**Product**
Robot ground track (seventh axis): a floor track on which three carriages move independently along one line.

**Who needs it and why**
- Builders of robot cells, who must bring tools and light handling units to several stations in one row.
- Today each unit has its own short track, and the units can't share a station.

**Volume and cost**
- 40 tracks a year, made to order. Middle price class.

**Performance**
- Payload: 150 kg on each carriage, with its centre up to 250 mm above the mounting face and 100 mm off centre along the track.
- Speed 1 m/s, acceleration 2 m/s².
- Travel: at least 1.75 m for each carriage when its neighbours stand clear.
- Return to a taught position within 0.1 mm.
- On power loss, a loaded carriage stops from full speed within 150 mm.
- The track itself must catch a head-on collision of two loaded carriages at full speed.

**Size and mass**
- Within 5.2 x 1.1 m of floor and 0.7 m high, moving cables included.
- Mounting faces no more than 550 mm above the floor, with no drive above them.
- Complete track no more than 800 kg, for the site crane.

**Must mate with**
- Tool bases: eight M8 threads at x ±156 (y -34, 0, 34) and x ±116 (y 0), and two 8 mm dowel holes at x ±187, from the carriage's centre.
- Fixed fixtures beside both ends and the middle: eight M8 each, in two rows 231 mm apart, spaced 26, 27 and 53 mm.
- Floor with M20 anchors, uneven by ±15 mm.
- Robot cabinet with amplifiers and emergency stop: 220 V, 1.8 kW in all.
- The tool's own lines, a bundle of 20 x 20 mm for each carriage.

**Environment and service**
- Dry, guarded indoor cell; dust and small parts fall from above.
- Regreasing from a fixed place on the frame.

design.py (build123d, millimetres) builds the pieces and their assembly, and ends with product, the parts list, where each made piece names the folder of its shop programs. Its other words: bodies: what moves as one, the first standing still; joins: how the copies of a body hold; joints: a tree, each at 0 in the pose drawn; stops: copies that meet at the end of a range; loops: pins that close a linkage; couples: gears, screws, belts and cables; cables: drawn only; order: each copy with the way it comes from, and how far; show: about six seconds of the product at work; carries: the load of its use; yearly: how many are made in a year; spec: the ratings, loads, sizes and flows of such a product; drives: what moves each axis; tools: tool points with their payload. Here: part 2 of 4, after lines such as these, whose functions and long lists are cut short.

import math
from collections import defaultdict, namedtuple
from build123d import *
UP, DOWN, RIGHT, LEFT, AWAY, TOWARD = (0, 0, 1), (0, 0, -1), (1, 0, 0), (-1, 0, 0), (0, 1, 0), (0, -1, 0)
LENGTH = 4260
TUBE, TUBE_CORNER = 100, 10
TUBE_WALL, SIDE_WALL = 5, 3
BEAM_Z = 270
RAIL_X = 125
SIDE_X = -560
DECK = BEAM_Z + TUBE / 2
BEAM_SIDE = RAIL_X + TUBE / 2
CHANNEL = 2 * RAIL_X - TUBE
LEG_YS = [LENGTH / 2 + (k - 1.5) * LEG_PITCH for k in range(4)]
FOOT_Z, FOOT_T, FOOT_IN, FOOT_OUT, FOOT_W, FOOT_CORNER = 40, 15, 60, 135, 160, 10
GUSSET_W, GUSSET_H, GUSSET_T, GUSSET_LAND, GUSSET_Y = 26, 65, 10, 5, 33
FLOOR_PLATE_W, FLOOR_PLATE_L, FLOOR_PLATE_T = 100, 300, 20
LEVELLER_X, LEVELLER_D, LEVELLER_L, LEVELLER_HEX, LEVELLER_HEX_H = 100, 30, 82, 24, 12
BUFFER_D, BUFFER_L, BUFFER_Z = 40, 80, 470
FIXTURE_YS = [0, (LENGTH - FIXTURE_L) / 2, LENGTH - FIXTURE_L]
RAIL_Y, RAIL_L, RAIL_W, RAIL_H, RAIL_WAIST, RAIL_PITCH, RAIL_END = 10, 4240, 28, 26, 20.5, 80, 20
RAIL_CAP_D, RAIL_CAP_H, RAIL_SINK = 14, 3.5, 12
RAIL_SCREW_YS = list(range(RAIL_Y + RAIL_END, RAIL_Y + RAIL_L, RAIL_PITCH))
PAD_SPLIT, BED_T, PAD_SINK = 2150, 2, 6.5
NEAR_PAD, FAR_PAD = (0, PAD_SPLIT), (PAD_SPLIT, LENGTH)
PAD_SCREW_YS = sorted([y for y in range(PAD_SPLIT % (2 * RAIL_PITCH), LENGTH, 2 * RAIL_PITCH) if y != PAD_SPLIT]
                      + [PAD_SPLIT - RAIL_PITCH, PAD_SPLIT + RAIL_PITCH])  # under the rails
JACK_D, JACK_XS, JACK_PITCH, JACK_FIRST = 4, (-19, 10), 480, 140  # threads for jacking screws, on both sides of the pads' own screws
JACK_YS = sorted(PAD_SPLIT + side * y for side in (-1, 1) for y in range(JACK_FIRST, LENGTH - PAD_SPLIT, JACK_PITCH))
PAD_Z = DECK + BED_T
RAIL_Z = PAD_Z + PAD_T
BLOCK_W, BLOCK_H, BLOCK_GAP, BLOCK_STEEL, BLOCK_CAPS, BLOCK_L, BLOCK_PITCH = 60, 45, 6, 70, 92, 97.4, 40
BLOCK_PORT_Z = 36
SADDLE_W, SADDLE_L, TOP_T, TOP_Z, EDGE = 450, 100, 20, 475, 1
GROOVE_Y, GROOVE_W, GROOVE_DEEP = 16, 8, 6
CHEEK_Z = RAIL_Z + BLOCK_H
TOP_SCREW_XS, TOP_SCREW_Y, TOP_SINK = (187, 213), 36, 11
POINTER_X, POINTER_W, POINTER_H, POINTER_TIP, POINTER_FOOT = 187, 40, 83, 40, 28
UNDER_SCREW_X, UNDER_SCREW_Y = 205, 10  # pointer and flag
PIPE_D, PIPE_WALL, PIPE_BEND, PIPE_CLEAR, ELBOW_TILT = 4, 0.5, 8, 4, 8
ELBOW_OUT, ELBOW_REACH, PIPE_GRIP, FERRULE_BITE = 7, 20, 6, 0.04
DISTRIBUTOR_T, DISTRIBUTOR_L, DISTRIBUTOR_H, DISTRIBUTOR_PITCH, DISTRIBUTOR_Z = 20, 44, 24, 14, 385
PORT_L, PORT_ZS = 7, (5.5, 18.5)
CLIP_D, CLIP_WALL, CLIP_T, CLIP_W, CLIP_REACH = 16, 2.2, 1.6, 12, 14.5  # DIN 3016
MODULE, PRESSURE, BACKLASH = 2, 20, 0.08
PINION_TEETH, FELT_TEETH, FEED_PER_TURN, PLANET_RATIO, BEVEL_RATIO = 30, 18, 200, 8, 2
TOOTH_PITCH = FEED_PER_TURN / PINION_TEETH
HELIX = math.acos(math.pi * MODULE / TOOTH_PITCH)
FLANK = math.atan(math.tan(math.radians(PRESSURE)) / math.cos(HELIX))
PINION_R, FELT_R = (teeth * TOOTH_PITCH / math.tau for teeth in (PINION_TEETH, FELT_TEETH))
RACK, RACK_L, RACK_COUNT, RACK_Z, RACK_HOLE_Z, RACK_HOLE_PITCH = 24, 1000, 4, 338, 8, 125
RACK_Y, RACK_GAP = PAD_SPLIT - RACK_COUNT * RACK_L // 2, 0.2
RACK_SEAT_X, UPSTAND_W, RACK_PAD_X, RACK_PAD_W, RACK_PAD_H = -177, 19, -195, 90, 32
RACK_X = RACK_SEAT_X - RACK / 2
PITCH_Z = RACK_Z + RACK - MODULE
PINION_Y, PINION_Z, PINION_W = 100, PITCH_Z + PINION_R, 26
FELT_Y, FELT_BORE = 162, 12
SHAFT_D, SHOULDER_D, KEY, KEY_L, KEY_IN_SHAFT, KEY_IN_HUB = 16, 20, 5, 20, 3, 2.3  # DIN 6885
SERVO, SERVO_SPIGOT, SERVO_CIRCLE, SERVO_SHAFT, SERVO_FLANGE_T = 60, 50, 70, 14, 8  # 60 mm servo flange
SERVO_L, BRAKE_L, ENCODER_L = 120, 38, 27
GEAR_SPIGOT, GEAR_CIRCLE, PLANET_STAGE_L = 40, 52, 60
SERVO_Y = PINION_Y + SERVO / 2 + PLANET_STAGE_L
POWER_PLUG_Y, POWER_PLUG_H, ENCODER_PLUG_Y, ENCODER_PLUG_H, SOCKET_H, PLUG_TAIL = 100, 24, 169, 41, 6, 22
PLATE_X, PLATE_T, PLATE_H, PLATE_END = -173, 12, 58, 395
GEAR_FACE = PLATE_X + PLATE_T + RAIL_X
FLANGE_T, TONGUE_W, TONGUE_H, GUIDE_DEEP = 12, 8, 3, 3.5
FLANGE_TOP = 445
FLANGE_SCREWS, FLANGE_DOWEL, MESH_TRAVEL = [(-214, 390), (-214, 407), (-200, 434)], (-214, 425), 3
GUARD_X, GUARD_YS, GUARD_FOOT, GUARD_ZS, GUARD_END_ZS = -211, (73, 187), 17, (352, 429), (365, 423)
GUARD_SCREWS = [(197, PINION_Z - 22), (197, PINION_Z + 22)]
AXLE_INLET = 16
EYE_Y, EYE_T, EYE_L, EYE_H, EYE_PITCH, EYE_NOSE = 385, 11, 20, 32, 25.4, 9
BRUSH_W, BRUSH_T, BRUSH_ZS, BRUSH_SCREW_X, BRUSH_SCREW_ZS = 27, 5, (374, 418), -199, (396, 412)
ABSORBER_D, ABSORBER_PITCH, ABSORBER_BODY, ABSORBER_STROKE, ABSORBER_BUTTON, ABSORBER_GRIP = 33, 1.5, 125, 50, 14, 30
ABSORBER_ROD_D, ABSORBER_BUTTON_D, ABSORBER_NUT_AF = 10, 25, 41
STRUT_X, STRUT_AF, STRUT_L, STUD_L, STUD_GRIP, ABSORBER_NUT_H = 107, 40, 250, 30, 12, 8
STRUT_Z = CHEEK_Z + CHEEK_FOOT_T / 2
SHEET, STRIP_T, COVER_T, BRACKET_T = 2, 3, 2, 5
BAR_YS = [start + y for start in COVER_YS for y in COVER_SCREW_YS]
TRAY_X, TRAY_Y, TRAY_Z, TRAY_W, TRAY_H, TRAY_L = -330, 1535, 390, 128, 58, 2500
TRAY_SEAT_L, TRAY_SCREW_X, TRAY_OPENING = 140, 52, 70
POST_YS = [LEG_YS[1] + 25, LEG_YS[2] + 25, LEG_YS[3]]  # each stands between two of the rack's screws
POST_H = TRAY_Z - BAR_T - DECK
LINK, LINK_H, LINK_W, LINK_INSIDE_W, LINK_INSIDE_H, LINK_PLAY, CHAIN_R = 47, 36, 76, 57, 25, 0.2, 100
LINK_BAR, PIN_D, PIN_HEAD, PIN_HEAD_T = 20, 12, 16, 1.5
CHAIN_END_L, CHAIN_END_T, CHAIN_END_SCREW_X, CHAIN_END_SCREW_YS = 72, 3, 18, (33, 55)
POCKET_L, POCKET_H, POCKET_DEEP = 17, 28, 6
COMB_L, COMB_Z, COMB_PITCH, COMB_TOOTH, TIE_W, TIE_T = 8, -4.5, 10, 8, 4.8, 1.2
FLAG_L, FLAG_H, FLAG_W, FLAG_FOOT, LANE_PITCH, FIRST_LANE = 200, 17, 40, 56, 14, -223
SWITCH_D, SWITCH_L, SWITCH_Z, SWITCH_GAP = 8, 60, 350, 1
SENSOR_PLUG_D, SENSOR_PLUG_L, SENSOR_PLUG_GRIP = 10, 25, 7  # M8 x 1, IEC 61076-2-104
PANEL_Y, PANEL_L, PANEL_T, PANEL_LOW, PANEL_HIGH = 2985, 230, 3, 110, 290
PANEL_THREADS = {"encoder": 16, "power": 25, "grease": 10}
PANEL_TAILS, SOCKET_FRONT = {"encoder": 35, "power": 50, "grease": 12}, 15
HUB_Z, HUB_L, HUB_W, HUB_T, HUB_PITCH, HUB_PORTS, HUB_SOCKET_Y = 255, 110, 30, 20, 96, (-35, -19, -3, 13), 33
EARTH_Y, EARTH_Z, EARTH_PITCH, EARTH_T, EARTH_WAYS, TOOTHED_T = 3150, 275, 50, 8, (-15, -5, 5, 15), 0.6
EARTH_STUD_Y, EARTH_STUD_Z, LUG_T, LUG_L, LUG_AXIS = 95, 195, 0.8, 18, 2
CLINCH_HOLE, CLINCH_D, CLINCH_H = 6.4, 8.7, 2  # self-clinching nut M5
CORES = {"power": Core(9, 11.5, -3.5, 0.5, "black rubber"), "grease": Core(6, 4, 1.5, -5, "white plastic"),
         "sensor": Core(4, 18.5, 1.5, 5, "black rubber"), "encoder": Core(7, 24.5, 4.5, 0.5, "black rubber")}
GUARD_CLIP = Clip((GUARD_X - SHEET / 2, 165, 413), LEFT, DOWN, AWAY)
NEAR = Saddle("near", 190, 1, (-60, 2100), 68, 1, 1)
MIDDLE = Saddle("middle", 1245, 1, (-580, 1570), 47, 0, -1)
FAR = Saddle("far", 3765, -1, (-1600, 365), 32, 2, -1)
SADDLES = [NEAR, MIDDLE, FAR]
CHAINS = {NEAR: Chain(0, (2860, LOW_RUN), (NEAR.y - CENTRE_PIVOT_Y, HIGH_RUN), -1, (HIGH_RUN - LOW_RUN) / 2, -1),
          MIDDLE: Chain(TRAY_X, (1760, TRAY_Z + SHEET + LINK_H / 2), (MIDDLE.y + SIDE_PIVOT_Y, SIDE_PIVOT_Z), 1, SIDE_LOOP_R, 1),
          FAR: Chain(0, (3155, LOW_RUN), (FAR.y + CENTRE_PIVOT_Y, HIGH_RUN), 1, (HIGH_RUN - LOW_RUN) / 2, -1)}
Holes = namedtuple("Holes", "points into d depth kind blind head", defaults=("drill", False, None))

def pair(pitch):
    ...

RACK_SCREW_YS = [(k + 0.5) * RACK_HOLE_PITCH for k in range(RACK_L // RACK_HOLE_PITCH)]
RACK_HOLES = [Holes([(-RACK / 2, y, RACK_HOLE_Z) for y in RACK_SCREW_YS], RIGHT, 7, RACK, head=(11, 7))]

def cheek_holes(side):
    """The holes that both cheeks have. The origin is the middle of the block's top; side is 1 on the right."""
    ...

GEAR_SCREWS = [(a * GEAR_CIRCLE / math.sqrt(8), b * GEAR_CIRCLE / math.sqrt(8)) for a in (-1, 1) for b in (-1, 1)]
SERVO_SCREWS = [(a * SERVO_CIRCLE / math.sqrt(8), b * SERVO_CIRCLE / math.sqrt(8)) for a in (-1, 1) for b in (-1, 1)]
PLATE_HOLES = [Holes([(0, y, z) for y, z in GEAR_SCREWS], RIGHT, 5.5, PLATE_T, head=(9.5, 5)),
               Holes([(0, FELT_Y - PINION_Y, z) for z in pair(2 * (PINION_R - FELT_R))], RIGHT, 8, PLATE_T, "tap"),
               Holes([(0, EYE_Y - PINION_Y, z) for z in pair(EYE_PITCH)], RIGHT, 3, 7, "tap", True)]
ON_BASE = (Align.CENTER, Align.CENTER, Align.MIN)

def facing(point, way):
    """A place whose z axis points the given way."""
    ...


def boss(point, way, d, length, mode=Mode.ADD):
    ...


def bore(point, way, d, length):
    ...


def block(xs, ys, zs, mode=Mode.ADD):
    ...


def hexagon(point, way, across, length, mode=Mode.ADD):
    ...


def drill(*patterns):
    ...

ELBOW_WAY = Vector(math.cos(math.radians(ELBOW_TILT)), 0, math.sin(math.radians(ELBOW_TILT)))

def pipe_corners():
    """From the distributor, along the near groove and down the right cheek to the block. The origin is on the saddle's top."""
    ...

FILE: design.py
def make_grease_pipe():
    corners = pipe_corners()
    with BuildPart() as pipe:
        with BuildLine() as path:
            start = corners[0]
            for before, corner, after in zip(corners, corners[1:], corners[2:]):
                way_in, way_out = (corner - before).normalized(), (after - corner).normalized()
                setback = PIPE_BEND * math.tan(math.radians(way_in.get_angle(way_out)) / 2)
                Line(start, corner - way_in * setback)
                start = corner + way_out * setback
                TangentArc(corner - way_in * setback, start, tangent=way_in)
            Line(start, corners[-1])
        with BuildSketch(Plane(origin=corners[0], z_dir=UP)):
            Circle(PIPE_D / 2)
            Circle(PIPE_D / 2 - PIPE_WALL, mode=Mode.SUBTRACT)
        sweep(path=path.wire())
    return pipe.part


# ================================================================ bought: guides, stops and lubrication
def rail_section(play=0):
    wide, waist, high = RAIL_W / 2 + play, RAIL_WAIST / 2 + play, RAIL_H
    half = [(wide, -play), (wide, 0.45 * high), (waist, 0.58 * high), (waist, 0.68 * high), (wide, 0.8 * high),
            (wide, 0.95 * high + play), (wide - 0.05 * high, high + play)]
    with BuildSketch(Plane.XZ) as section:
        Polygon(*half, *[(-x, z) for x, z in reversed(half)], align=None)
    return section.sketch


def make_profile_rail():
    with BuildPart() as rail:
        extrude(rail_section(), amount=RAIL_L, dir=AWAY)
        drill(Holes([(0, y - RAIL_Y, RAIL_H) for y in RAIL_SCREW_YS], DOWN, 9, RAIL_H, head=(RAIL_CAP_D, RAIL_SINK)))
    return rail.part


def resin_bed(xs):  # open round the pads' screws, and where the jacking screws stood
    with BuildPart() as bed:
        block(xs, (0, LENGTH), (0, BED_T))
        drill(Holes([(0, y, 0) for y in RAIL_SCREW_YS + PAD_SCREW_YS], UP, 9, BED_T),
              Holes([(x, y, 0) for x in JACK_XS for y in JACK_YS], UP, JACK_D, BED_T))
    return bed.part


def make_rail_cap():  # sold oversize, and drawn as it sits when pressed in
    with BuildPart() as cap:
        Cylinder(RAIL_CAP_D / 2, RAIL_CAP_H, align=ON_BASE)
    return cap.part


BLOCK_HOLES = Holes([(x, y, BLOCK_H) for x in pair(BLOCK_PITCH) for y in pair(BLOCK_PITCH)], DOWN, 8, 10)
BLOCK_PORTS = [Holes([(0, side * BLOCK_CAPS / 2, BLOCK_PORT_Z)], (0, -side, 0), 6, 8) for side in (-1, 1)]


def make_guide_block():
    with BuildPart() as body:
        block(pair(BLOCK_W), pair(BLOCK_STEEL), (BLOCK_GAP, BLOCK_H))
        chamfer(body.edges().filter_by(Axis.Y).group_by(Axis.Z)[-1], 1)
        extrude(rail_section(0.1), amount=BLOCK_L, both=True, mode=Mode.SUBTRACT)
        drill(BLOCK_HOLES)
    return body.part


def make_block_end_caps():
    with BuildPart() as caps:
        for side in (-1, 1):
            block(pair(BLOCK_W - 1), (side * BLOCK_STEEL / 2, side * BLOCK_CAPS / 2), (BLOCK_GAP, BLOCK_H - 1))
        extrude(rail_section(0.3), amount=BLOCK_L, both=True, mode=Mode.SUBTRACT)
        drill(*BLOCK_PORTS)
    return caps.part


def make_block_wipers():
    with BuildPart() as wipers:
        for side in (-1, 1):
            block(pair(BLOCK_W - 2), (side * BLOCK_CAPS / 2, side * BLOCK_L / 2), (BLOCK_GAP, BLOCK_H - 2))
        extrude(rail_section(0.1), amount=BLOCK_L, both=True, mode=Mode.SUBTRACT)
        bore((0, -BLOCK_L / 2, BLOCK_PORT_Z), AWAY, 6.5, BLOCK_L)
    return wipers.part


def make_end_buffer():
    with BuildPart() as buffer:
        Cylinder(BUFFER_D / 2, BUFFER_L, align=ON_BASE)
        fillet(buffer.edges().sort_by(Axis.Z)[-1], 2)
        boss((0, 0, 0), DOWN, 8, 12)
    return buffer.part


def make_shock_absorber():  # body and rod are drawn as one, at rest
    with BuildPart() as absorber:
        Cylinder(ABSORBER_D / 2, ABSORBER_BODY, align=ON_BASE)
        boss((0, 0, ABSORBER_BODY + ABSORBER_STROKE), UP, ABSORBER_BUTTON_D, ABSORBER_BUTTON)
        boss((0, 0, ABSORBER_BODY), UP, ABSORBER_ROD_D, ABSORBER_STROKE)
        chamfer([edge for edge in absorber.edges().filter_by(GeomType.CIRCLE) if edge.radius > 8], 1)
    return absorber.part


def make_rack_brush():  # the bristles reach the teeth's roots; they are drawn as they lie over the tips
    with BuildPart() as brush:
        block((RACK_SEAT_X - BRUSH_W, RACK_SEAT_X), pair(BRUSH_T), BRUSH_ZS)
        block((RACK_SEAT_X - RACK - 1, RACK_SEAT_X), pair(BRUSH_T - 2), (RACK_Z + RACK + 0.5, BRUSH_ZS[0]))
        drill(Holes([(BRUSH_SCREW_X, -BRUSH_T / 2, z) for z in BRUSH_SCREW_ZS], AWAY, 5.5, BRUSH_T))
    return brush.part


def make_grease_elbow():
    with BuildPart() as elbow:
        hexagon((0, 0, 0), UP, 10, ELBOW_OUT + 6)
        boss((0, 0, 0), DOWN, 6, 8)
        boss((0, 0, ELBOW_OUT), RIGHT, 8, ELBOW_REACH)
        hexagon((ELBOW_REACH, 0, ELBOW_OUT), LEFT, 10, 7)
        bore((ELBOW_REACH, 0, ELBOW_OUT), LEFT, PIPE_D - FERRULE_BITE, PIPE_GRIP)
        bore((ELBOW_REACH, 0, ELBOW_OUT), LEFT, 2, ELBOW_REACH)
        bore((0, 0, ELBOW_OUT + 2), DOWN, 2.5, 20)
    return elbow.part


UNION_PORT = Holes([(-DISTRIBUTOR_T / 2, -GROOVE_Y, DISTRIBUTOR_H)], DOWN, 6, 7)


def make_grease_distributor():
    middle = -DISTRIBUTOR_T / 2
    with BuildPart() as distributor:
        block((-DISTRIBUTOR_T, 0), pair(DISTRIBUTOR_L), (0, DISTRIBUTOR_H))
        for z in PORT_ZS:  # two outlets below; two inlets above, each with a check valve
            hexagon((middle, -DISTRIBUTOR_L / 2 - PORT_L, z), AWAY, 9, DISTRIBUTOR_L + 2 * PORT_L)
            bore((middle, -DISTRIBUTOR_L / 2 - PORT_L, z), AWAY, 3, DISTRIBUTOR_L + 2 * PORT_L)
        bore((middle, -GROOVE_Y, PORT_ZS[0]), UP, 2, DISTRIBUTOR_H)
        drill(Holes([(-DISTRIBUTOR_T, y, DISTRIBUTOR_H / 2) for y in pair(DISTRIBUTOR_PITCH)], RIGHT, 4.5, DISTRIBUTOR_T, head=(7.5, 2)), UNION_PORT)
    return distributor.part


def make_grease_union():
    with BuildPart() as union:
        hexagon((0, 0, 0), UP, 9, PORT_L)
        boss((0, 0, 0), DOWN, UNION_PORT.d, 5)
        bore((0, 0, PORT_L), DOWN, PIPE_D - FERRULE_BITE, PIPE_GRIP)
        Hole(1)
    return union.part


# ================================================================ bought: the drive
def make_rack():
    lean, pitch_line = math.tan(FLANK), RACK - MODULE
    half_gap = TOOTH_PITCH / 4
    gap = [(-half_gap - MODULE * lean, RACK), (-half_gap + 1.25 * MODULE * lean, pitch_line - 1.25 * MODULE)]
    gap += [(-y, z) for y, z in reversed(gap)]
    teeth = [(k * TOOTH_PITCH + y, z) for k in range(-2, round(RACK_L / TOOTH_PITCH) + 3) for y, z in gap]
    with BuildPart() as rack:
        with BuildSketch(Plane(origin=(-RACK / 2, RACK / 2 * math.tan(HELIX), 0), x_dir=AWAY, z_dir=RIGHT)):
            Polygon((teeth[0][0], 0), (teeth[-1][0], 0), *reversed(teeth), align=None)
        extrude(amount=RACK / math.cos(HELIX), dir=(math.cos(HELIX), -math.sin(HELIX), 0))
        for ends in ((-RACK, RACK_GAP / 2), (RACK_L - RACK_GAP / 2, RACK_L + RACK)):
            block(pair(2 * RACK), ends, (-1, RACK + 1), Mode.SUBTRACT)
        drill(*RACK_HOLES)
    with BuildPart() as line:
        with Locations(*[(0, k * RACK_L) for k in range(RACK_COUNT)]):
            add(rack.part)
    return line.part


def helical_teeth(teeth, width):
    """A left-handed involute wheel about x. Half way across, one tooth points straight down."""
    pitch = teeth * TOOTH_PITCH / math.tau
    base, root, tip = pitch * math.cos(FLANK), pitch - 1.25 * MODULE, pitch + MODULE
    twist = -width * math.tan(HELIX) / pitch
    foot = max(base, root + 0.3)

    def spot(tooth, side, radius):
        angle = math.acos(min(base / radius, 1))
        half = (TOOTH_PITCH / 2 - BACKLASH) / (2 * pitch) + math.tan(FLANK) - FLANK - math.tan(angle) + angle
        turn = tooth * math.tau / teeth + side * half - math.pi / 2 - twist / 2
        return radius * math.cos(turn), radius * math.sin(turn)

    with BuildSketch(Plane.YZ.offset(-width / 2)) as section:
        with BuildLine():
            for k in range(teeth):
                ThreePointArc(*[spot(k, -1, r) for r in (foot, pitch, tip)])
                Line(spot(k, -1, tip), spot(k, 1, tip))
                ThreePointArc(*[spot(k, 1, r) for r in (tip, pitch, foot)])
                Polyline(spot(k, 1, foot), spot(k, 1, root), spot(k + 1, -1, root), spot(k + 1, -1, foot))
        make_face()
    add(Solid.extrude_linear_with_rotation(section.sketch.face(), (-width / 2, 0, 0), (width, 0, 0), math.degrees(twist)))


def make_pinion():
    with BuildPart() as pinion:
        helical_teeth(PINION_TEETH, PINION_W)
        bore((-PINION_W, 0, 0), RIGHT, SHAFT_D, 2 * PINION_W)
        block(pair(2 * PINION_W), pair(KEY), (0, SHAFT_D / 2 + KEY_IN_HUB), Mode.SUBTRACT)
    return pinion.part


def make_felt_pinion():
    with BuildPart() as pinion:
        helical_teeth(FELT_TEETH, RACK)
        bore((-RACK, 0, 0), RIGHT, FELT_BORE, 2 * RACK)
    return pinion.part


def make_felt_pinion_axle():
    seat, face = PLATE_X - RACK_X, RACK / 2 + 0.1
    with BuildPart() as axle:
        boss((seat, 0, 0), RIGHT, 8, 10)
        boss((face, 0, 0), RIGHT, 18, seat - face)
        boss((-face, 0, 0), RIGHT, FELT_BORE - 0.1, 2 * face)
        hexagon((-face, 0, 0), LEFT, 17, 4)
        boss((-face, 0, 0), LEFT, 9, AXLE_INLET + PIPE_D)
        bore((-face - AXLE_INLET, -5, 0), AWAY, PIPE_D, 10)
    return axle.part


def make_parallel_key():
    with BuildPart() as key:
        with BuildSketch():
            SlotOverall(KEY_L, KEY)
        extrude(amount=KEY)
    return key.part


# The reducer's pieces have their origin where its two shafts cross: output along -x, input along +y.
GEAR_HOLES = Holes([(GEAR_FACE, y, z) for y, z in GEAR_SCREWS], RIGHT, 5, 11)
ADAPTER_HOLES = Holes([(x, SERVO_Y - PINION_Y, z) for x, z in SERVO_SCREWS], TOWARD, 5, 10)
SHAFT_END = RACK_X + RAIL_X - PINION_W / 2 + 0.5
SHAFT_HOLE = Holes([(SHAFT_END, 0, 0)], RIGHT, 6, 12)
WHEEL_RADII, SUN_D, PLANET_YS = (12, 21), 7.5, (44, 56)
BEVEL_PINION_RADII, RING_D = [r / BEVEL_RATIO for r in WHEEL_RADII], (PLANET_RATIO - 1) * SUN_D

# point, way, bore, outside, width: two 6904 on the output shaft, 6804 on the carrier, 60/28 on the clamp hub, two 6002 in the motor
GEAR_BEARINGS = [((-22.5, 0, 0), LEFT, 20, 37, 9), ((22.5, 0, 0), RIGHT, 20, 37, 9), ((0, 22.5, 0), AWAY, 20, 32, 7), ((0, 60, 0), AWAY, 28, 52, 12)]
SERVO_BEARINGS = [((0, 14, 0), TOWARD, 15, 32, 9), ((0, SERVO_L - 12, 0), AWAY, 15, 32, 9)]
WINDING_D, WINDING_BORE = 54, 31


def bearing_seats(bearings, end_play=0):
    for point, way, _, outside, width in bearings:
        bore(Vector(point) - Vector(way) * end_play, way, outside, width + 2 * end_play)


def sealed_bearings(bearings):  # the balls are left out
    with BuildPart() as rings:
        for point, way, inside, outside, width in bearings:
            race = (outside - inside) / 8
            boss(point, way, outside, width)
            bore(point, way, inside + 0.06, width)
            with BuildSketch(*[Plane(origin=point, z_dir=way).offset(at) for at in (0, width)]) as shields:
                Circle(outside / 2 - race)
                Circle(inside / 2 + race, mode=Mode.SUBTRACT)
            extrude(shields.sketch, amount=0.5, both=True, mode=Mode.SUBTRACT)
    return rings.part


def bevel_wheel(way, radii, mate):
    with Locations(facing(Vector(way) * (mate[0] + 0.2), way)):
        Cone(*radii, mate[1] - mate[0], align=ON_BASE)


def make_reducer_bevel_housing():
    with BuildPart() as housing:
        block((GEAR_FACE, SERVO / 2), pair(SERVO), pair(SERVO))
        chamfer(housing.edges().filter_by(Axis.X).group_by(Axis.Y)[0], 4)
        boss((GEAR_FACE, 0, 0), LEFT, GEAR_SPIGOT - 0.03, 5)
        chamfer(housing.edges().sort_by(Axis.X)[0], 0.5)
        boss((SERVO / 2, 0, 0), RIGHT, 44, 5)
        block(pair(45), pair(45), pair(45), Mode.SUBTRACT)
        bore((32.5, 0, 0), LEFT, SHOULDER_D + 0.06, 80)
        bore((0, 0, 0), AWAY, SHOULDER_D + 0.06, SERVO)
        bearing_seats(GEAR_BEARINGS[:3])
        drill(GEAR_HOLES)
    return housing.part


def make_reducer_ring_housing():
    with BuildPart() as housing:
        block(pair(SERVO), (SERVO / 2, SERVO / 2 + PLANET_STAGE_L), pair(SERVO))
        chamfer(housing.edges().filter_by(Axis.Y), 3)
        bore((0, 0, 0), AWAY, SHOULDER_D + 0.06, 2 * SERVO)
        bore((0, 36, 0), AWAY, RING_D, 21)
        bore((0, 57, 0), AWAY, 28.06, SERVO)
        bore((0, SERVO_Y - PINION_Y, 0), TOWARD, SERVO_SPIGOT, 4)
        bearing_seats(GEAR_BEARINGS[3:], 0.5)  # floats, as the motor's shaft locates the hub
        drill(ADAPTER_HOLES)
    return housing.part


def make_reducer_output_shaft():
    shoulder = RACK_X + RAIL_X + PINION_W / 2
    with BuildPart() as shaft:
        boss((SHAFT_END, 0, 0), RIGHT, SHAFT_D - 0.02, shoulder - SHAFT_END)
        chamfer(shaft.edges().sort_by(Axis.X)[0], 0.5)
        boss((shoulder, 0, 0), RIGHT, SHOULDER_D, 31.5 - shoulder)
        bevel_wheel(LEFT, WHEEL_RADII, BEVEL_PINION_RADII)
        boss((-22.4, 0, 0), RIGHT, 28, 12)
        with BuildSketch(Plane.XY.offset(SHAFT_D / 2 - KEY_IN_SHAFT)):
            with Locations((RACK_X + RAIL_X, 0)):
                SlotOverall(KEY_L, KEY)
        extrude(amount=KEY, mode=Mode.SUBTRACT)
        drill(SHAFT_HOLE)
    return shaft.part


def make_reducer_planet_carrier():  # with its three planets and the bevel pinion, drawn at their pitch surfaces
    with BuildPart() as carrier:
        bevel_wheel(AWAY, BEVEL_PINION_RADII, WHEEL_RADII)
        boss((0, 22.4, 0), TOWARD, 24, 1)
        boss((0, 21, 0), AWAY, SHOULDER_D, 19)
        boss((0, 36.1, 0), AWAY, RING_D - 6, 7)
        with Locations(facing((0, PLANET_YS[0], 0), AWAY)):
            with PolarLocations((RING_D + SUN_D) / 4, 3):
                Cylinder((RING_D - SUN_D) / 4 - 0.15, PLANET_YS[1] - PLANET_YS[0], align=ON_BASE)
                Cylinder(4, 4)
    return carrier.part


def make_reducer_sun_shaft():  # with the clamp hub for the motor's shaft; its slit and screw are left out
    with BuildPart() as sun:
        boss((0, PLANET_YS[0] - 0.8, 0), AWAY, SUN_D, 15)
        boss((0, 57, 0), AWAY, 28, 28)
        bore((0, 59.5, 0), AWAY, SERVO_SHAFT, 28)
    return sun.part


# The motor's pieces have their origin on its flange face, with the shaft toward -y.
def servo_body(start, length):
    with BuildSketch(Plane.XZ.offset(-start)) as section:
        RegularPolygon(SERVO / 2, 8, major_radius=False, rotation=22.5)
    extrude(section.sketch, amount=length, dir=AWAY)


def servo_socket(y):
    boss((-SERVO / 2, y, 0), LEFT, 16, SOCKET_H)
    bore((-SERVO / 2, y, 0), LEFT, 12, SOCKET_H)
    block((-SERVO / 2 - SOCKET_H, -SERVO / 2), (y + 5, y + 7), pair(4))  # key


def make_servo_stator():
    with BuildPart() as case:
        block(pair(SERVO), (0, SERVO_FLANGE_T), pair(SERVO))
        chamfer(case.edges().filter_by(Axis.Y), 3)
        servo_body(0, SERVO_L)
        boss((0, 0, 0), TOWARD, SERVO_SPIGOT - 0.03, 3)
        chamfer(case.edges().sort_by(Axis.Y)[0], 0.5)
        bore((0, -3, 0), AWAY, 15.06, SERVO_L + 3)
        bore((0, 14, 0), AWAY, WINDING_D, SERVO_L - 26)
        bearing_seats(SERVO_BEARINGS)
        servo_socket(POWER_PLUG_Y)
        drill(Holes([(x, 0, z) for x, z in SERVO_SCREWS], AWAY, 5.5, SERVO_FLANGE_T))
    return case.part


def make_servo_winding():
    with BuildPart() as winding:
        boss((0, 16, 0), AWAY, WINDING_D, SERVO_L - 30)
        bore((0, 0, 0), AWAY, WINDING_BORE, SERVO_L)
        fillet(winding.edges().filter_by(GeomType.CIRCLE), 4)
    return winding.part


def make_servo_brake():
    with BuildPart() as brake:
        servo_body(SERVO_L, BRAKE_L)
        bore((0, SERVO_L, 0), AWAY, 16, BRAKE_L)
        bore((0, SERVO_L + 5, 0), AWAY, 48, 4.4)
    return brake.part


def make_servo_encoder():
    with BuildPart() as encoder:
        servo_body(SERVO_L + BRAKE_L, ENCODER_L)
        chamfer(encoder.edges().group_by(Axis.Y)[-1], 2)
        bore((0, SERVO_L + BRAKE_L, 0), AWAY, 40, 12)
        servo_socket(ENCODER_PLUG_Y)
    return encoder.part


def make_servo_rotor():  # shaft, magnets, brake disc and code disc
    with BuildPart() as rotor:
        boss((0, 0, 0), TOWARD, SERVO_SHAFT, 30)
        chamfer(rotor.edges().sort_by(Axis.Y)[0], 0.5)
        boss((0, -3, 0), AWAY, 15, SERVO_L + BRAKE_L + 12)
        boss((0, 14.1, 0), AWAY, 30, SERVO_L - 26.2)
        boss((0, SERVO_L + 5.2, 0), AWAY, 46, 4)
        boss((0, SERVO_L + BRAKE_L + 9, 0), AWAY, 34, 2)
    return rotor.part


def angled_plug(height, d):
    with BuildPart() as plug:
        boss((0, 0, 0), RIGHT, 12, SOCKET_H - 1)
        block((0, SOCKET_H), (4.9, 7), pair(4.2), Mode.SUBTRACT)
        block((-height - 8, 0), pair(16), pair(16))
        chamfer(plug.edges().group_by(Axis.X)[0], 1)
        boss((-height, 0, 0), TOWARD, d + 4, PLUG_TAIL)
        bore((-height, -PLUG_TAIL, 0), AWAY, d, 8)
    return plug.part


def make_anti_collision_sensor():
    with BuildPart() as sensor:
        block((-EYE_T, 0), pair(EYE_L), pair(EYE_H))
        for z in pair(10):
            boss((-EYE_T / 2, EYE_L / 2, z), AWAY, 7, 0.5)
        boss((-EYE_T, 0, 0), LEFT, SWITCH_D, EYE_NOSE)
        drill(Holes([(0, 0, z) for z in pair(EYE_PITCH)], LEFT, 3.4, EYE_T))
    return sensor.part


# ================================================================ bought: drag chain
LAP = (LINK_W + LINK_INSIDE_W) / 4  # where a link's outer plates lap the next one's inner plates


def link_plates(inner, outer, own, other):
    """A pair of side plates, round about the pivot at y = own and cut back to clear the neighbour at y = other."""
    way, half = math.copysign(1, other - own), LINK_H / 2 - LINK_PLAY
    with BuildSketch(Plane.YZ.offset(inner), Plane.YZ.offset(-outer)) as plates:
        corners = [(own, -half), (other - 13 * way, -half), (other - 13 * way, 0), (other - 8 * way, 0), (other - 8 * way, half), (own, half)]
        Polygon(*corners[::int(way)], align=None)
        with Locations((own, 0)):
            Circle(half)
            Circle(PIN_D / 2 + (LINK_PLAY / 2 if own else 0), mode=Mode.SUBTRACT)
        with Locations((other, 0)):
            Circle(LINK_H / 2 + 0.4, mode=Mode.SUBTRACT)
    extrude(plates.sketch, amount=outer - inner, dir=RIGHT)


def pin_seats():
    for side in (-1, 1):
        bore((side * LINK_W / 2, 0, 0), (-side, 0, 0), PIN_HEAD, PIN_HEAD_T)


def make_chain_link():  # the inside of the bend is toward -z
    with BuildPart() as link:
        link_plates(LAP + LINK_PLAY / 2, LINK_W / 2, 0, LINK)
        link_plates(LINK_INSIDE_W / 2, LAP - LINK_PLAY / 2, LINK, 0)
        with Locations((0, LINK / 2, 0)):
            Box(LINK_W, LINK - LINK_H - 2, LINK_H - 2 * LINK_PLAY)
            Box(LINK_INSIDE_W, LINK_BAR, LINK_H - 2 * LINK_PLAY)
            Box(LINK_INSIDE_W, LINK_BAR, LINK_INSIDE_H, mode=Mode.SUBTRACT)
            with GridLocations(1, 8, 1, 2):
                Box(LINK_INSIDE_W - 18, 3, LINK_H, mode=Mode.SUBTRACT)
        pin_seats()
    return link.part


def make_chain_pins():
    with BuildPart() as pins:
        for side in (-1, 1):
            boss((side * LINK_W / 2, 0, 0), (-side, 0, 0), PIN_HEAD, PIN_HEAD_T)
            boss((side * LINK_W / 2, 0, 0), (-side, 0, 0), PIN_D, (LINK_W - LINK_INSIDE_W) / 2)
    return pins.part


def chain_end(inner, outer, play):
    """An end bracket with its pivot at the origin and its base toward -z. Its back is open, over a comb for cable ties."""
    half, neck, root = LINK_H / 2, LINK_H / 2 + 4, CHAIN_END_L - COMB_L
    with BuildPart() as end:
        for side in (-1, 1):
            boss((side * inner, 0, 0), (side, 0, 0), LINK_H, outer - inner)
            block((side * inner, side * outer), (0, neck), pair(14))
            block((side * LINK_INSIDE_W / 2, side * LINK_W / 2), (neck, CHAIN_END_L), pair(LINK_H))
        block(pair(LINK_W), (neck, root), (-half, CHAIN_END_T - half))
        block(pair(LINK_W), (root - CHAIN_END_T, root), (-half, COMB_Z))
        block(pair(7 * COMB_PITCH - COMB_TOOTH), (root, CHAIN_END_L), pair(LINK_H), Mode.SUBTRACT)
        with Locations((0, root + COMB_L / 2, COMB_Z - CHAIN_END_T / 2)), GridLocations(COMB_PITCH, 1, 6, 1):
            Box(COMB_TOOTH, COMB_L, CHAIN_END_T)
        with Locations(*[(x, y) for x in pair(LINK_W) for y in CHAIN_END_SCREW_YS]):
            Box(2 * POCKET_DEEP, POCKET_L, POCKET_H, mode=Mode.SUBTRACT)
        bore((-LINK_W, 0, 0), RIGHT, PIN_D + play, 2 * LINK_W)
        pin_seats()
        drill(Holes([(x, y, -half) for x in pair(2 * CHAIN_END_SCREW_X) for y in CHAIN_END_SCREW_YS], UP, 5.5, CHAIN_END_T))
    return end.part


def make_cable_tie():  # round three teeth of a comb and the lines on them; it is drawn square
    wide, high = 2 * COMB_PITCH + COMB_TOOTH, CHAIN_END_T + CORES["power"].d
    with BuildPart() as tie:
        with BuildSketch(Plane.XZ):
            with Locations((0, high / 2 - CHAIN_END_T)):
                RectangleRounded(wide + 2 * TIE_T, high + 2 * TIE_T, TIE_T)
                Rectangle(wide, high, mode=Mode.SUBTRACT)
        extrude(amount=TIE_W / 2, both=True)
        with Locations((0, 0, CORES["power"].d)):
            Box(7, 7, 5, align=ON_BASE)
    return tie.part


# ================================================================ bought: electrics
def make_proximity_switch():
    with BuildPart() as switch:
        boss((0, 0, 0), DOWN, SWITCH_D, SWITCH_L)
        chamfer(switch.edges().filter_by(GeomType.CIRCLE), 0.5)
    return switch.part


def make_sensor_plug():
    with BuildPart() as plug:
        boss((0, 0, SENSOR_PLUG_L), DOWN, SENSOR_PLUG_D, SENSOR_PLUG_L + SENSOR_PLUG_GRIP)
        chamfer(plug.edges().sort_by(Axis.Z)[-1], 2)
        bore((0, 0, 0), DOWN, SWITCH_D, SENSOR_PLUG_GRIP)
        bore((0, 0, SENSOR_PLUG_L), DOWN, CORES["sensor"].d, 8)
    return plug.part


def make_hub_plug():
    with BuildPart() as plug:
        Cylinder(SENSOR_PLUG_D / 2, SENSOR_PLUG_L, align=ON_BASE)
        chamfer(plug.edges().sort_by(Axis.Z)[-1], 2)
        boss((0, 0, 0), DOWN, SWITCH_D, SENSOR_PLUG_GRIP)
        bore((0, 0, SENSOR_PLUG_L), DOWN, CORES["sensor"].d, 8)
    return plug.part


def make_port_cap():
    with BuildPart() as cap:
        Cylinder(SENSOR_PLUG_D / 2, 4, align=ON_BASE)
        boss((0, 0, 0), DOWN, SWITCH_D, SENSOR_PLUG_GRIP)
    return cap.part


HUB_PORT_HOLES = Holes([(-HUB_T, y, 0) for y in HUB_PORTS], RIGHT, SWITCH_D, SENSOR_PLUG_GRIP + 2)


def keyed_mouth(mouth):
    """The mouth of a round connector, open toward +z."""
    bore((0, 0, 0), DOWN, mouth, 9)
    boss((0, 0, -0.5), DOWN, mouth - 4, 9)
    block((mouth / 2 - 3, mouth / 2 - 1), pair(1.5), (-9, 0), Mode.SUBTRACT)


def make_sensor_hub():
    with BuildPart() as hub:
        with BuildSketch(Plane.YZ):
            RectangleRounded(HUB_L, HUB_W, 4)
        extrude(amount=-HUB_T)
        boss((-HUB_T, HUB_SOCKET_Y, 0), LEFT, 12, SOCKET_FRONT)  # M12, IEC 61076-2-101
        with Locations(facing((-HUB_T - SOCKET_FRONT, HUB_SOCKET_Y, 0), LEFT)):
            keyed_mouth(9)
        drill(HUB_PORT_HOLES, Holes([(-HUB_T, y, 0) for y in pair(HUB_PITCH)], RIGHT, 4.5, HUB_T, head=(8, 2)))
    return hub.part


def panel_socket(use, flange, mouth):
    """A cable's sealed end, which goes through the panel from behind."""
    with BuildPart() as socket:
        boss((0, 0, 0), UP, PANEL_THREADS[use], SOCKET_FRONT)
        chamfer(socket.edges().sort_by(Axis.Z)[-1], 0.5)
        hexagon((0, 0, 0), DOWN, flange, 4)
        boss((0, 0, 0), DOWN, PANEL_THREADS[use] - 1, PANEL_TAILS[use])
        bore((0, 0, -PANEL_TAILS[use]), UP, CORES[use].d, 8)
        with Locations((0, 0, SOCKET_FRONT)):
            keyed_mouth(mouth)
    return socket.part


def make_grease_nipple():  # DIN 71412 head on a bulkhead union
    with BuildPart() as nipple:
        boss((0, 0, 0), DOWN, PANEL_THREADS["grease"], PANEL_T + PANEL_TAILS["grease"])
        hexagon((0, 0, 0), UP, 14, 5)
        boss((0, 0, 0), UP, 4.5, 10)
        with Locations((0, 0, 11)):
            Sphere(6.5 / 2)
        Hole(1)
    return nipple.part


def make_earth_bar():
    with BuildPart() as bar:
        block((-EARTH_T, 0), pair(EARTH_PITCH + 14), pair(12))
        drill(Holes([(-EARTH_T, y, 0) for y in EARTH_WAYS], RIGHT, 3, 6), Holes([(0, y, 0) for y in pair(EARTH_PITCH)], LEFT, 5.5, EARTH_T))
    return bar.part

def make_earth_lug():
    with BuildPart() as lug:
        Cylinder(9.5 / 2, LUG_T, align=ON_BASE)
        block((0, 8), pair(3.4), (0, LUG_T))
        boss((LUG_L, 0, LUG_AXIS), LEFT, 4.9, 10.5)
        bore((LUG_L, 0, LUG_AXIS), LEFT, 3, 8)
        Hole(5.3 / 2)
    return lug.part


def make_tray_grommet():
    with BuildPart() as grommet:
        for low, thick, lip in ((-3, 3, 3), (0, SHEET, 0), (SHEET, 2, 0.8)):
            with BuildSketch(Plane.XY.offset(low)):
                RectangleRounded(TRAY_OPENING + 2 * lip, TRAY_OPENING + 2 * lip, 6 + lip)
                RectangleRounded(TRAY_OPENING - 5, TRAY_OPENING - 5, 3.5, mode=Mode.SUBTRACT)
            extrude(amount=thick)
    return grommet.part


def make_cable_clip():  # band and liner are drawn as one
    centre, width = (-CLIP_D / 2 - CLIP_WALL, CLIP_REACH, -CLIP_W / 2 - 1), CLIP_W + 2
    with BuildPart() as clip:
        block((-CLIP_T, 0), (-CLIP_W / 2, CLIP_REACH), pair(CLIP_W))
        fillet(clip.edges().filter_by(Axis.X).group_by(Axis.Y)[0], 4)
        boss(centre, UP, CLIP_D + 2 * CLIP_WALL, width)
        bore(centre, UP, CLIP_D, width)
        bore((0, 0, 0), LEFT, 5.3, CLIP_T)
    return clip.part


# ================================================================ bought: fasteners
def cap_screw(d, length):
    head, key = {3: (5.5, 2.5), 4: (7, 3), 5: (8.5, 4), 6: (10, 5), 8: (13, 6), 10: (16, 8), 16: (24, 14)}[d]
    with BuildPart() as screw:
        Cylinder(head / 2, d, align=ON_BASE)
        chamfer(screw.edges().sort_by(Axis.Z)[-1], d / 10)
        boss((0, 0, 0), DOWN, d, length)
        hexagon((0, 0, d), DOWN, key, 0.55 * d, Mode.SUBTRACT)
    return screw.part


def button_screw(d, length):
    head, key = {4: (7.6, 2.5), 5: (9.5, 3), 6: (10.5, 4)}[d]
    with BuildPart() as screw:
        Cylinder(head / 2, 0.55 * d, align=ON_BASE)
        fillet(screw.edges().sort_by(Axis.Z)[-1], 0.45 * d)
        boss((0, 0, 0), DOWN, d, length)
        hexagon((0, 0, 0.55 * d), DOWN, key, 0.33 * d, Mode.SUBTRACT)
    return screw.part


def set_screw(d, length):
    with BuildPart() as screw:
        boss((0, 0, 0), DOWN, d, length)
        chamfer(screw.edges().sort_by(Axis.Z)[0], d / 10)
        hexagon((0, 0, 0), DOWN, d / 2, 0.6 * d, Mode.SUBTRACT)
    return screw.part


def hex_nut(d, across, height):
    with BuildPart() as nut:
        Cylinder(across / math.sqrt(3) + 0.05, height, align=ON_BASE)
        chamfer(nut.edges().filter_by(GeomType.CIRCLE), min(0.06 * across, height / 4))
        hexagon((0, 0, 0), UP, across, height, Mode.INTERSECT)
        Hole(d / 2)
    return nut.part


def make_clinch_nut():
    with BuildPart() as nut:
        Cylinder(CLINCH_D / 2, CLINCH_H, align=ON_BASE)
        boss((0, 0, 0), DOWN, CLINCH_HOLE, 0.9)
        Hole(5 / 2)
    return nut.part


def washer(hole, outside, thick):
    with BuildPart() as ring:
        Cylinder(outside / 2, thick, align=ON_BASE)
        Hole(hole / 2)
    return ring.part


def dowel(d, length):
    with BuildPart() as pin:
        Cylinder(d / 2, length, align=ON_BASE)
        chamfer(pin.edges().filter_by(GeomType.CIRCLE), d / 10)
    return pin.part


# ================================================================ how a drag chain lies
def chain_pivots(saddle, travel=0):
    """y and z of every pivot, from the fixed end: along the floor, round the loop, then straight to the saddle."""
    chain = CHAINS[saddle]
    radius, end = chain.radius, (chain.way * (chain.moving[0] + travel - chain.fixed[0]), chain.moving[1] - chain.fixed[1])
    run = (saddle.links * LINK - math.pi * radius + end[0]) / 2
    for _ in range(12):
        back, low = run - end[0], radius - end[1]
        wrap = math.pi + math.atan2(low, back) + math.asin(min(1, radius / math.hypot(back, low)))

        def along(s):
            turn = min(max(s - run, 0) / radius, wrap)
            straight = s - run - turn * radius
            return run + radius * math.sin(turn) + straight * math.cos(turn), radius * (1 - math.cos(turn)) + straight * math.sin(turn)

        pivots, s = [(0, 0)], 0
        for _ in range(saddle.links):
            s += LINK
            while (short := LINK - math.dist(along(s), pivots[-1])) > 1e-9:
                s += short
            pivots.append(along(s))
        over = (pivots[-1][0] - end[0]) * math.cos(wrap) + (pivots[-1][1] - end[1]) * math.sin(wrap)
        if abs(over) < 1e-7:
            break
        run += over / (1 - math.cos(wrap))
    return [(chain.fixed[0] + chain.way * y, chain.fixed[1] + z) for y, z in pivots]


def chain_turns(saddle, travel=0):
    """Degrees by which each link has turned up from the floor."""
    pivots, way = chain_pivots(saddle, travel), CHAINS[saddle].way
    return [(math.degrees(math.atan2(b[1] - a[1], way * (b[0] - a[0]))) + 1) % 360 - 1 for a, b in zip(pivots, pivots[1:])]


def chain_bends(saddle, travel=0):
    turns = chain_turns(saddle, travel)
    return [b - a for a, b in zip([0] + turns, turns)]


def looping_links(saddle):
    """The links that move. Those before them never leave the floor."""
    lifted = [k for end in saddle.travel for k, turn in enumerate(chain_turns(saddle, end)) if turn > 1e-3]
    return range(min(lifted), saddle.links)


LOOPING = {s: looping_links(s) for s in SADDLES}


def link_body(saddle, k):  # every link is hinged; those that never leave the floor count as frame
    return f"{saddle.name} chain link {k + 1}" if k in LOOPING[saddle] else "frame"


# ================================================================ where each copy goes, in the order of assembly
places, bodies, joins, order = defaultdict(list), defaultdict(list), [], []
copy_of = {}
FAR_END = Pos(0, LENGTH, 0) * Rot(0, 0, 180)


def copies(piece, spots, body="frame"):
    names = [f"{piece}-{len(places[piece]) + k + 1}" for k in range(len(spots))]
    places[piece] += spots
    bodies[body] += names
    return names


def put(steps, piece, spots, way=UP, travel=150, body="frame"):
    names = copies(piece, spots, body)
    steps.append({"put": list(names), "from": list(way), "travel": travel})
    return names


def screw_in(steps, piece, points, way, body="frame", travel=35):
    """Fasteners whose heads bear at the points and look the given way."""
    return put(steps, piece, [facing(point, way) for point in points], way, travel, body)


def put_unit(steps, parts, way, travel):
    """The pieces of one bought unit, as (piece, place, body)."""
    names = [copies(piece, [spot], body)[0] for piece, spot, body in parts]
    steps.append({"put": names, "from": list(way), "travel": travel})
    return names


def put_group(name, steps, way, travel):
    order.extend([{"group": name, "steps": steps}, {"put": [f"@{name}"], "from": list(way), "travel": travel}])


def join(how, names, *others):
    joins.extend([name, other, how] for name in names for other in others)


def join_each(how, names, others):
    joins.extend([name, other, how] for name, other in zip(names, others))


def weld_frame():  # MAG fillet and flare welds
    right, = put(order, "Right beam", [Pos(RAIL_X, 0, BEAM_Z)])
    across = Pos(-CHANNEL / 2, 0, BEAM_Z) * Rot(0, 0, -90)
    rungs = put(order, "Cross tube", [Pos(0, y, 0) * across for y in LEG_YS], LEFT)
    rungs += put(order, "End tube", [end * Pos(0, TUBE / 2, 0) * across for end in (Pos(), FAR_END)], LEFT)
    join_each("weld", put(order, "Nut bar", [end * Pos(0, TUBE_WALL, BEAM_Z) * Rot(-90, 0, 0) for end in (Pos(), FAR_END)], LEFT), rungs[-2:])
    middle, = put(order, "Middle beam", [Pos(-RAIL_X, 0, BEAM_Z)], LEFT)
    join("weld", rungs, right, middle)
    outriggers = put(order, "Outrigger", [Pos(-BEAM_SIDE, y, BEAM_Z) * Rot(0, 0, 90) for y in [TUBE / 2, *LEG_YS, LENGTH - TUBE / 2]], LEFT)
    side, = put(order, "Side beam", [Pos(SIDE_X, 0, BEAM_Z)], LEFT)
    join("weld", outriggers, middle, side)
    for y, inward, outward in ((0, AWAY, TOWARD), (LENGTH, TOWARD, AWAY)):
        join_each("weld", put(order, "Beam plug", [facing((x, y, BEAM_Z), inward) for x in (RAIL_X, -RAIL_X)], outward), [right, middle])
        join("weld", put(order, "Beam cap", [facing((SIDE_X, y, BEAM_Z), inward)], outward), side)

    feet = [Pos(x, y, 0) * Rot(0, 0, turn) for x, turn in ((RAIL_X, 0), (SIDE_X, 180)) for y in LEG_YS]
    columns = put(order, "Pedestal column", [foot * Pos(0, 0, FOOT_Z + FOOT_T) * Rot(90, 0, 0) for foot in feet], DOWN, 30)
    join_each("weld", columns, [right] * len(LEG_YS) + [side] * len(LEG_YS))
    plates = put(order, "Foot plate", [foot * Pos(0, 0, FOOT_Z) for foot in feet], DOWN, 30)
    join_each("weld", plates, columns)
    for turn, y in ((-90, 0), (90, 0), (0, -GUSSET_Y), (0, GUSSET_Y)):
        gussets = put(order, "Gusset", [foot * Rot(0, 0, turn) * Pos(TUBE / 2, y, FOOT_Z + FOOT_T) for foot in feet], UP, 70)
        join_each("weld", gussets * 2, columns + plates)

    copy_of["beams"] = right, middle
    join("weld", put(order, "Support bar", [Pos(0, y, DECK) for y in BAR_YS]), right, middle)
    anchors = [Pos(0, CHAINS[s].fixed[0] - CHAINS[s].way * sum(CHAIN_END_SCREW_YS) / 2, DECK) for s in (NEAR, FAR)]
    join("weld", put(order, "Anchor bar", anchors), right, middle)
    join("weld", put(order, "Fixture pad", [Pos(SIDE_X - TUBE / 2, y, DECK) for y in FIXTURE_YS]), side)
    posts = put(order, "Tray post", [Pos(TRAY_X + x, y, DECK) * Rot(90, 0, 0) for x in pair(2 * TRAY_SCREW_X) for y in POST_YS])
    seats = put(order, "Tray seat", [Pos(TRAY_X, y, DECK + POST_H) for y in POST_YS])
    join_each("weld", posts * 2, outriggers[2:5] * 2 + seats * 2)

    levellers = [foot * Pos(LEVELLER_X, 0, 0) for foot in feet]
    put(order, "Levelling screw", [spot * Pos(0, 0, FLOOR_PLATE_T) for spot in levellers])
    put(order, "Levelling lock nut", [spot * Pos(0, 0, FOOT_Z + FOOT_T) for spot in levellers])
    put(order, "Floor plate", levellers, DOWN, 30)
    put(order, "Cap screw M16x100", [spot * Pos(0, 0, FLOOR_PLATE_T + LEVELLER_L) for spot in levellers])


# Pairs of M4 jacking screws, against the pad's snug screws, set each pad level across to 0.2 in 1000 by a precision level on the rail's seat.
# Jacking screws in the rail's threads level it along to 0.03 by laser, from the fixture pads. A straight edge lines up the shoulders across
# the butt, and gauge bars set the right shoulder from the left. The resin is poured, and once it has cured the screws are tightened
def set_pads():
    for kind, x, beam in zip(("rail", "rack"), (RAIL_X, -RAIL_X), copy_of["beams"]):
        bed, = copies(f"{kind.title()} pad bed", [Pos(x, 0, DECK)])
        order.append({"put": [bed], "in_place": "poured"})
        pads = [put(order, f"{end} {kind} pad", [Pos(x, y, PAD_Z)])[0] for end, (y, _) in (("Near", NEAR_PAD), ("Far", FAR_PAD))]
        join("glue", [beam, *pads], bed)
        screw_in(order, "Cap screw M6x16, thread lock", [(x, y, RAIL_Z - PAD_SINK) for y in PAD_SCREW_YS], UP)


def fit_rails_and_racks():
    for x in (RAIL_X, -RAIL_X):
        rail, = put(order, "Profile rail", [Pos(x, RAIL_Y, RAIL_Z)])
        screw_in(order, "Cap screw M8x25", [(x, y, RAIL_Z + RAIL_H - RAIL_SINK) for y in RAIL_SCREW_YS], UP, travel=50)
        join("press", put(order, "Rail cap", [Pos(x, y, RAIL_Z + RAIL_H - RAIL_CAP_H) for y in RAIL_SCREW_YS], travel=10), rail)
    # Each rack lies on the ledge and is set in pitch by a gauge across the butt. Its eight screws hold 8 kN by friction, six times the peak thrust.
    copy_of["rack"], = put(order, "Rack", [Pos(RACK_X, RACK_Y, RACK_Z)])
    for k in range(RACK_COUNT):
        start, z = RACK_Y + k * RACK_L, RACK_Z + RACK_HOLE_Z
        screw_in(order, "Cap screw M6x30", [(RACK_SEAT_X - RACK + RACK_HOLES[0].head[1], start + y, z) for y in RACK_SCREW_YS], LEFT, travel=40)


def fit_blocks_and_cheeks(s):
    body, way, travel = f"{s.name} saddle", (0, -s.side, 0), (s.y if s.side > 0 else LENGTH - s.y) + BLOCK_L
    port_z = RAIL_Z + BLOCK_PORT_Z
    right_port = Plane(origin=(RAIL_X, s.y - BLOCK_L / 2, port_z), x_dir=ELBOW_WAY, z_dir=TOWARD)
    left_port = Plane(origin=(-RAIL_X, s.y - s.side * BLOCK_L / 2, port_z), x_dir=LEFT, z_dir=way)
    for hand, x, port in (("right", RAIL_X, right_port), ("left", -RAIL_X, left_port)):  # the elbow is screwed in on the bench, where it can turn
        steps = []
        put_unit(steps, [(piece, Pos(x, s.y, RAIL_Z), body) for piece in ("Guide block", "Block end caps", "Block wipers")], UP, 50)
        copy_of[s, hand, "elbow"], = put(steps, "Grease elbow", [port.location], tuple(port.z_dir), 20, body)
        put_group(f"{s.name} {hand} block", steps, way, travel)
    flag = "Near switch flag" if s is NEAR else "Switch flag"
    for piece, side, under, x in (("Right cheek", 1, "Pointer", POINTER_X), ("Left cheek", -1, flag, FIRST_LANE - s.lane * LANE_PITCH)):
        steps = []
        copy_of[s, piece], = put(steps, piece, [Pos(side * RAIL_X, s.y, CHEEK_Z)], body=body)
        join("press", put(steps, "Dowel 8x24", [Pos(side * TOP_SCREW_XS[1], s.y, TOP_Z - TOP_T - 12)], UP, 30, body), copy_of[s, piece])
        put(steps, under, [Pos(x, s.y, CHEEK_Z)], DOWN, 30, body)
        screw_in(steps, "Button screw M5x10, thread lock", [(side * UNDER_SCREW_X, s.y + y, CHEEK_Z - STRIP_T) for y in pair(2 * UNDER_SCREW_Y)], DOWN, body)
        put_group(f"{s.name} {piece.lower()}", steps, UP, 200)
        seats = cheek_holes(side)[0]
        screw_in(order, "Cap screw M8x20", [(side * RAIL_X + x, s.y + y, CHEEK_Z + z - seats.head[1]) for x, y, z in seats.points], UP, body)


def fit_absorber(s):
    """It strikes the foot of the next saddle's right cheek, or that saddle's own absorber."""
    body, out, steps = f"{s.name} saddle", (0, s.side, 0), []
    root = Plane(origin=(STRUT_X, s.y + s.side * SADDLE_L / 2, STRUT_Z), x_dir=RIGHT, z_dir=out)
    screw_in(order, "Strut stud, thread lock", [root.offset(STUD_L - STUD_GRIP).origin], out, body)
    put(steps, "Absorber strut", [root.location], body=body)
    put(steps, "Shock absorber", [root.offset(STRUT_L - ABSORBER_GRIP).location], out, 40, body)
    put(steps, "Absorber lock nut", [root.offset(STRUT_L).location], out, 170, body)
    put_group(f"{s.name} absorber", steps, out, 40)


def fit_drive(s):
    body, out, steps = f"{s.name} saddle", (0, s.side, 0), []
    wheel, carrier, rotor, felt = (f"{s.name} {part}" for part in ("pinion", "planet carrier", "rotor", "felt pinion"))

    def point(x, y, z=PINION_Z):
        return x, s.y + s.side * y, z

    def spot(x, y):
        return Pos(point(x, y)) * Rot(0 if s.side > 0 else 180, 0, 0)

    def meshed(x, y, radius):
        return Pos(point(x, y, PITCH_Z + radius)) * Rot(-math.degrees((s.y + s.side * y - RACK_Y) % TOOTH_PITCH / radius), 0, 0)

    plate, = put(steps, "Drive plate", [spot(PLATE_X, PINION_Y)], body=body)
    join("weld", put(steps, "Drive flange" if s.side > 0 else "Far drive flange",
                     [Pos(point(-RAIL_X, (SADDLE_L + FLANGE_T) / 2, CHEEK_Z))], (0, -s.side, 0), 30, body), plate)
    gear, servo = spot(-RAIL_X, PINION_Y), spot(-RAIL_X, SERVO_Y)
    *_, copy_of[s, "output"], copy_of[s, "carrier"], copy_of[s, "sun"] = put_unit(steps, [
        ("Reducer bevel housing", gear, body), ("Reducer ring housing", gear, body), ("Reducer bearings", gear, body),
        ("Reducer output shaft", meshed(-RAIL_X, PINION_Y, PINION_R), wheel),
        ("Reducer planet carrier", gear, carrier), ("Reducer sun shaft", gear, rotor)], RIGHT, 60)
    screw_in(steps, "Cap screw M5x16", [point(PLATE_X + PLATE_HOLES[0].head[1], PINION_Y + y, PINION_Z + z) for y, z in GEAR_SCREWS], LEFT, body)
    copy_of[s, "stator"], copy_of[s, "rotor"], *_ = put_unit(steps, [
        ("Servo stator", servo, body), ("Servo rotor", servo, rotor), ("Servo winding", servo, body), ("Servo bearings", servo, body),
        ("Servo brake", servo, body), ("Servo encoder", servo, body)], out, 260)
    join("clamp", [copy_of[s, "rotor"]], copy_of[s, "sun"])
    screw_in(steps, "Cap screw M5x16", [point(x - RAIL_X, SERVO_Y + SERVO_FLANGE_T, PINION_Z + z) for x, z in SERVO_SCREWS], out, body, 220)
    pinion = meshed(RACK_X, PINION_Y, PINION_R)
    key = pinion * Pos(0, 0, SHAFT_D / 2 - KEY_IN_SHAFT)
    put(steps, "Parallel key", [key], tuple(Plane(key).z_dir), 40, wheel)
    copy_of[s, "pinion"], = put(steps, "Pinion", [pinion], LEFT, 40, wheel)
    screw_in(steps, "Pinion washer", [point(RACK_X - PINION_W / 2, PINION_Y)], LEFT, wheel)
    screw_in(steps, "Pinion screw, thread lock", [point(RACK_X - PINION_W / 2 - 2, PINION_Y)], LEFT, wheel)
    oiler = meshed(RACK_X, FELT_Y, FELT_R)
    copy_of[s, "felt"], _ = put_unit(steps, [("Felt pinion", oiler, felt), ("Felt pinion axle", Pos(oiler.position), body)], LEFT, 50)
    put_group(f"{s.name} drive", steps, UP, 150)

    # The drive slides down its guide and hangs on the push screw, which is backed out until the backlash is right.
    x, z = FLANGE_DOWEL
    join("press", put(order, "Dowel 8x24", [facing(point(x, SADDLE_L / 2 - 12, z), out)], out, 26, body), copy_of[s, "Left cheek"])
    screw_in(order, "Push screw, thread lock", [point(x, (SADDLE_L + FLANGE_T) / 2, FLANGE_TOP)], UP, body)
    screw_in(order, "Washer M8", [point(x, SADDLE_L / 2 + FLANGE_T, z) for x, z in FLANGE_SCREWS], out, body, 3)
    screw_in(order, "Cap screw M8x25", [point(x, SADDLE_L / 2 + FLANGE_T + 1.6, z) for x, z in FLANGE_SCREWS], out, body, 27)

    steps, (x, y, z) = [], GUARD_CLIP.screw
    guard, = put(steps, "Pinion guard" if s.side > 0 else "Far pinion guard", [Pos(0, s.y, 0)], body=body)
    join("press", screw_in(steps, "Clinch nut M5", [point(x + SHEET, y, z)], RIGHT, body), guard)
    join("press", screw_in(steps, "Clinch nut M5", [point(BRUSH_SCREW_X, GUARD_YS[1] - SHEET / 2, z) for z in BRUSH_SCREW_ZS], (0, -s.side, 0), body), guard)
    order.extend([{"group": f"{s.name} guard", "steps": steps}, {"put": [f"@{s.name} guard"], "path": [[-18, 0, 0], [0, 0, 120]]}])
    screw_in(order, "Button screw M4x6, thread lock", [point(PLATE_X - SHEET, y, z) for y, z in GUARD_SCREWS], LEFT, body, 50)
    for face, way in ((GUARD_YS[1] + SHEET / 2, 1), (-SADDLE_L / 2, -1)):  # a brush sweeps the rack ahead of the pinions, either way
        put(order, "Rack brush", [Pos(point(0, face + way * BRUSH_T / 2, 0))], UP, 100, body)
        screw_in(order, "Button screw M5x10, thread lock", [point(BRUSH_SCREW_X, face + way * BRUSH_T, z) for z in BRUSH_SCREW_ZS], (0, way * s.side, 0), body)
    piece, screw, thick = ("Sensor target", "Cap screw M3x8", SHEET) if s is MIDDLE else ("Anti collision sensor", "Cap screw M3x16", EYE_T)
    put(order, piece, [spot(PLATE_X, EYE_Y)], LEFT, 30, body)
    screw_in(order, screw, [point(PLATE_X - thick, EYE_Y, PINION_Z + z) for z in pair(EYE_PITCH)], LEFT, body)
    if s is not MIDDLE:
        screw_in(order, "Sensor plug", [point(PLATE_X - EYE_T - EYE_NOSE, EYE_Y)], LEFT, body)
    for piece, y, host in (("Motor power plug", POWER_PLUG_Y, "Servo stator"), ("Encoder plug", ENCODER_PLUG_Y, "Servo encoder")):
        join("press", put(order, piece, [spot(-RAIL_X - SERVO / 2 - SOCKET_H, SERVO_Y + y)], LEFT, 40, body), f"{host}-{len(places[host])}")
    fit_clips(s, GUARD_CLIP)


def fit_clips(s, *clips):
    for clip in clips:
        screw, out, loop = (Vector(x, s.side * y, z) for x, y, z in clip[:3])
        seat = Plane(origin=screw + (0, s.y, 0), x_dir=-out, z_dir=loop.cross(out))
        put(order, "Cable clip", [seat.location], tuple(out), 30, f"{s.name} saddle")
        screw_in(order, "Cap screw M5x8, thread lock", [seat.origin + out * CLIP_T], tuple(out), f"{s.name} saddle")
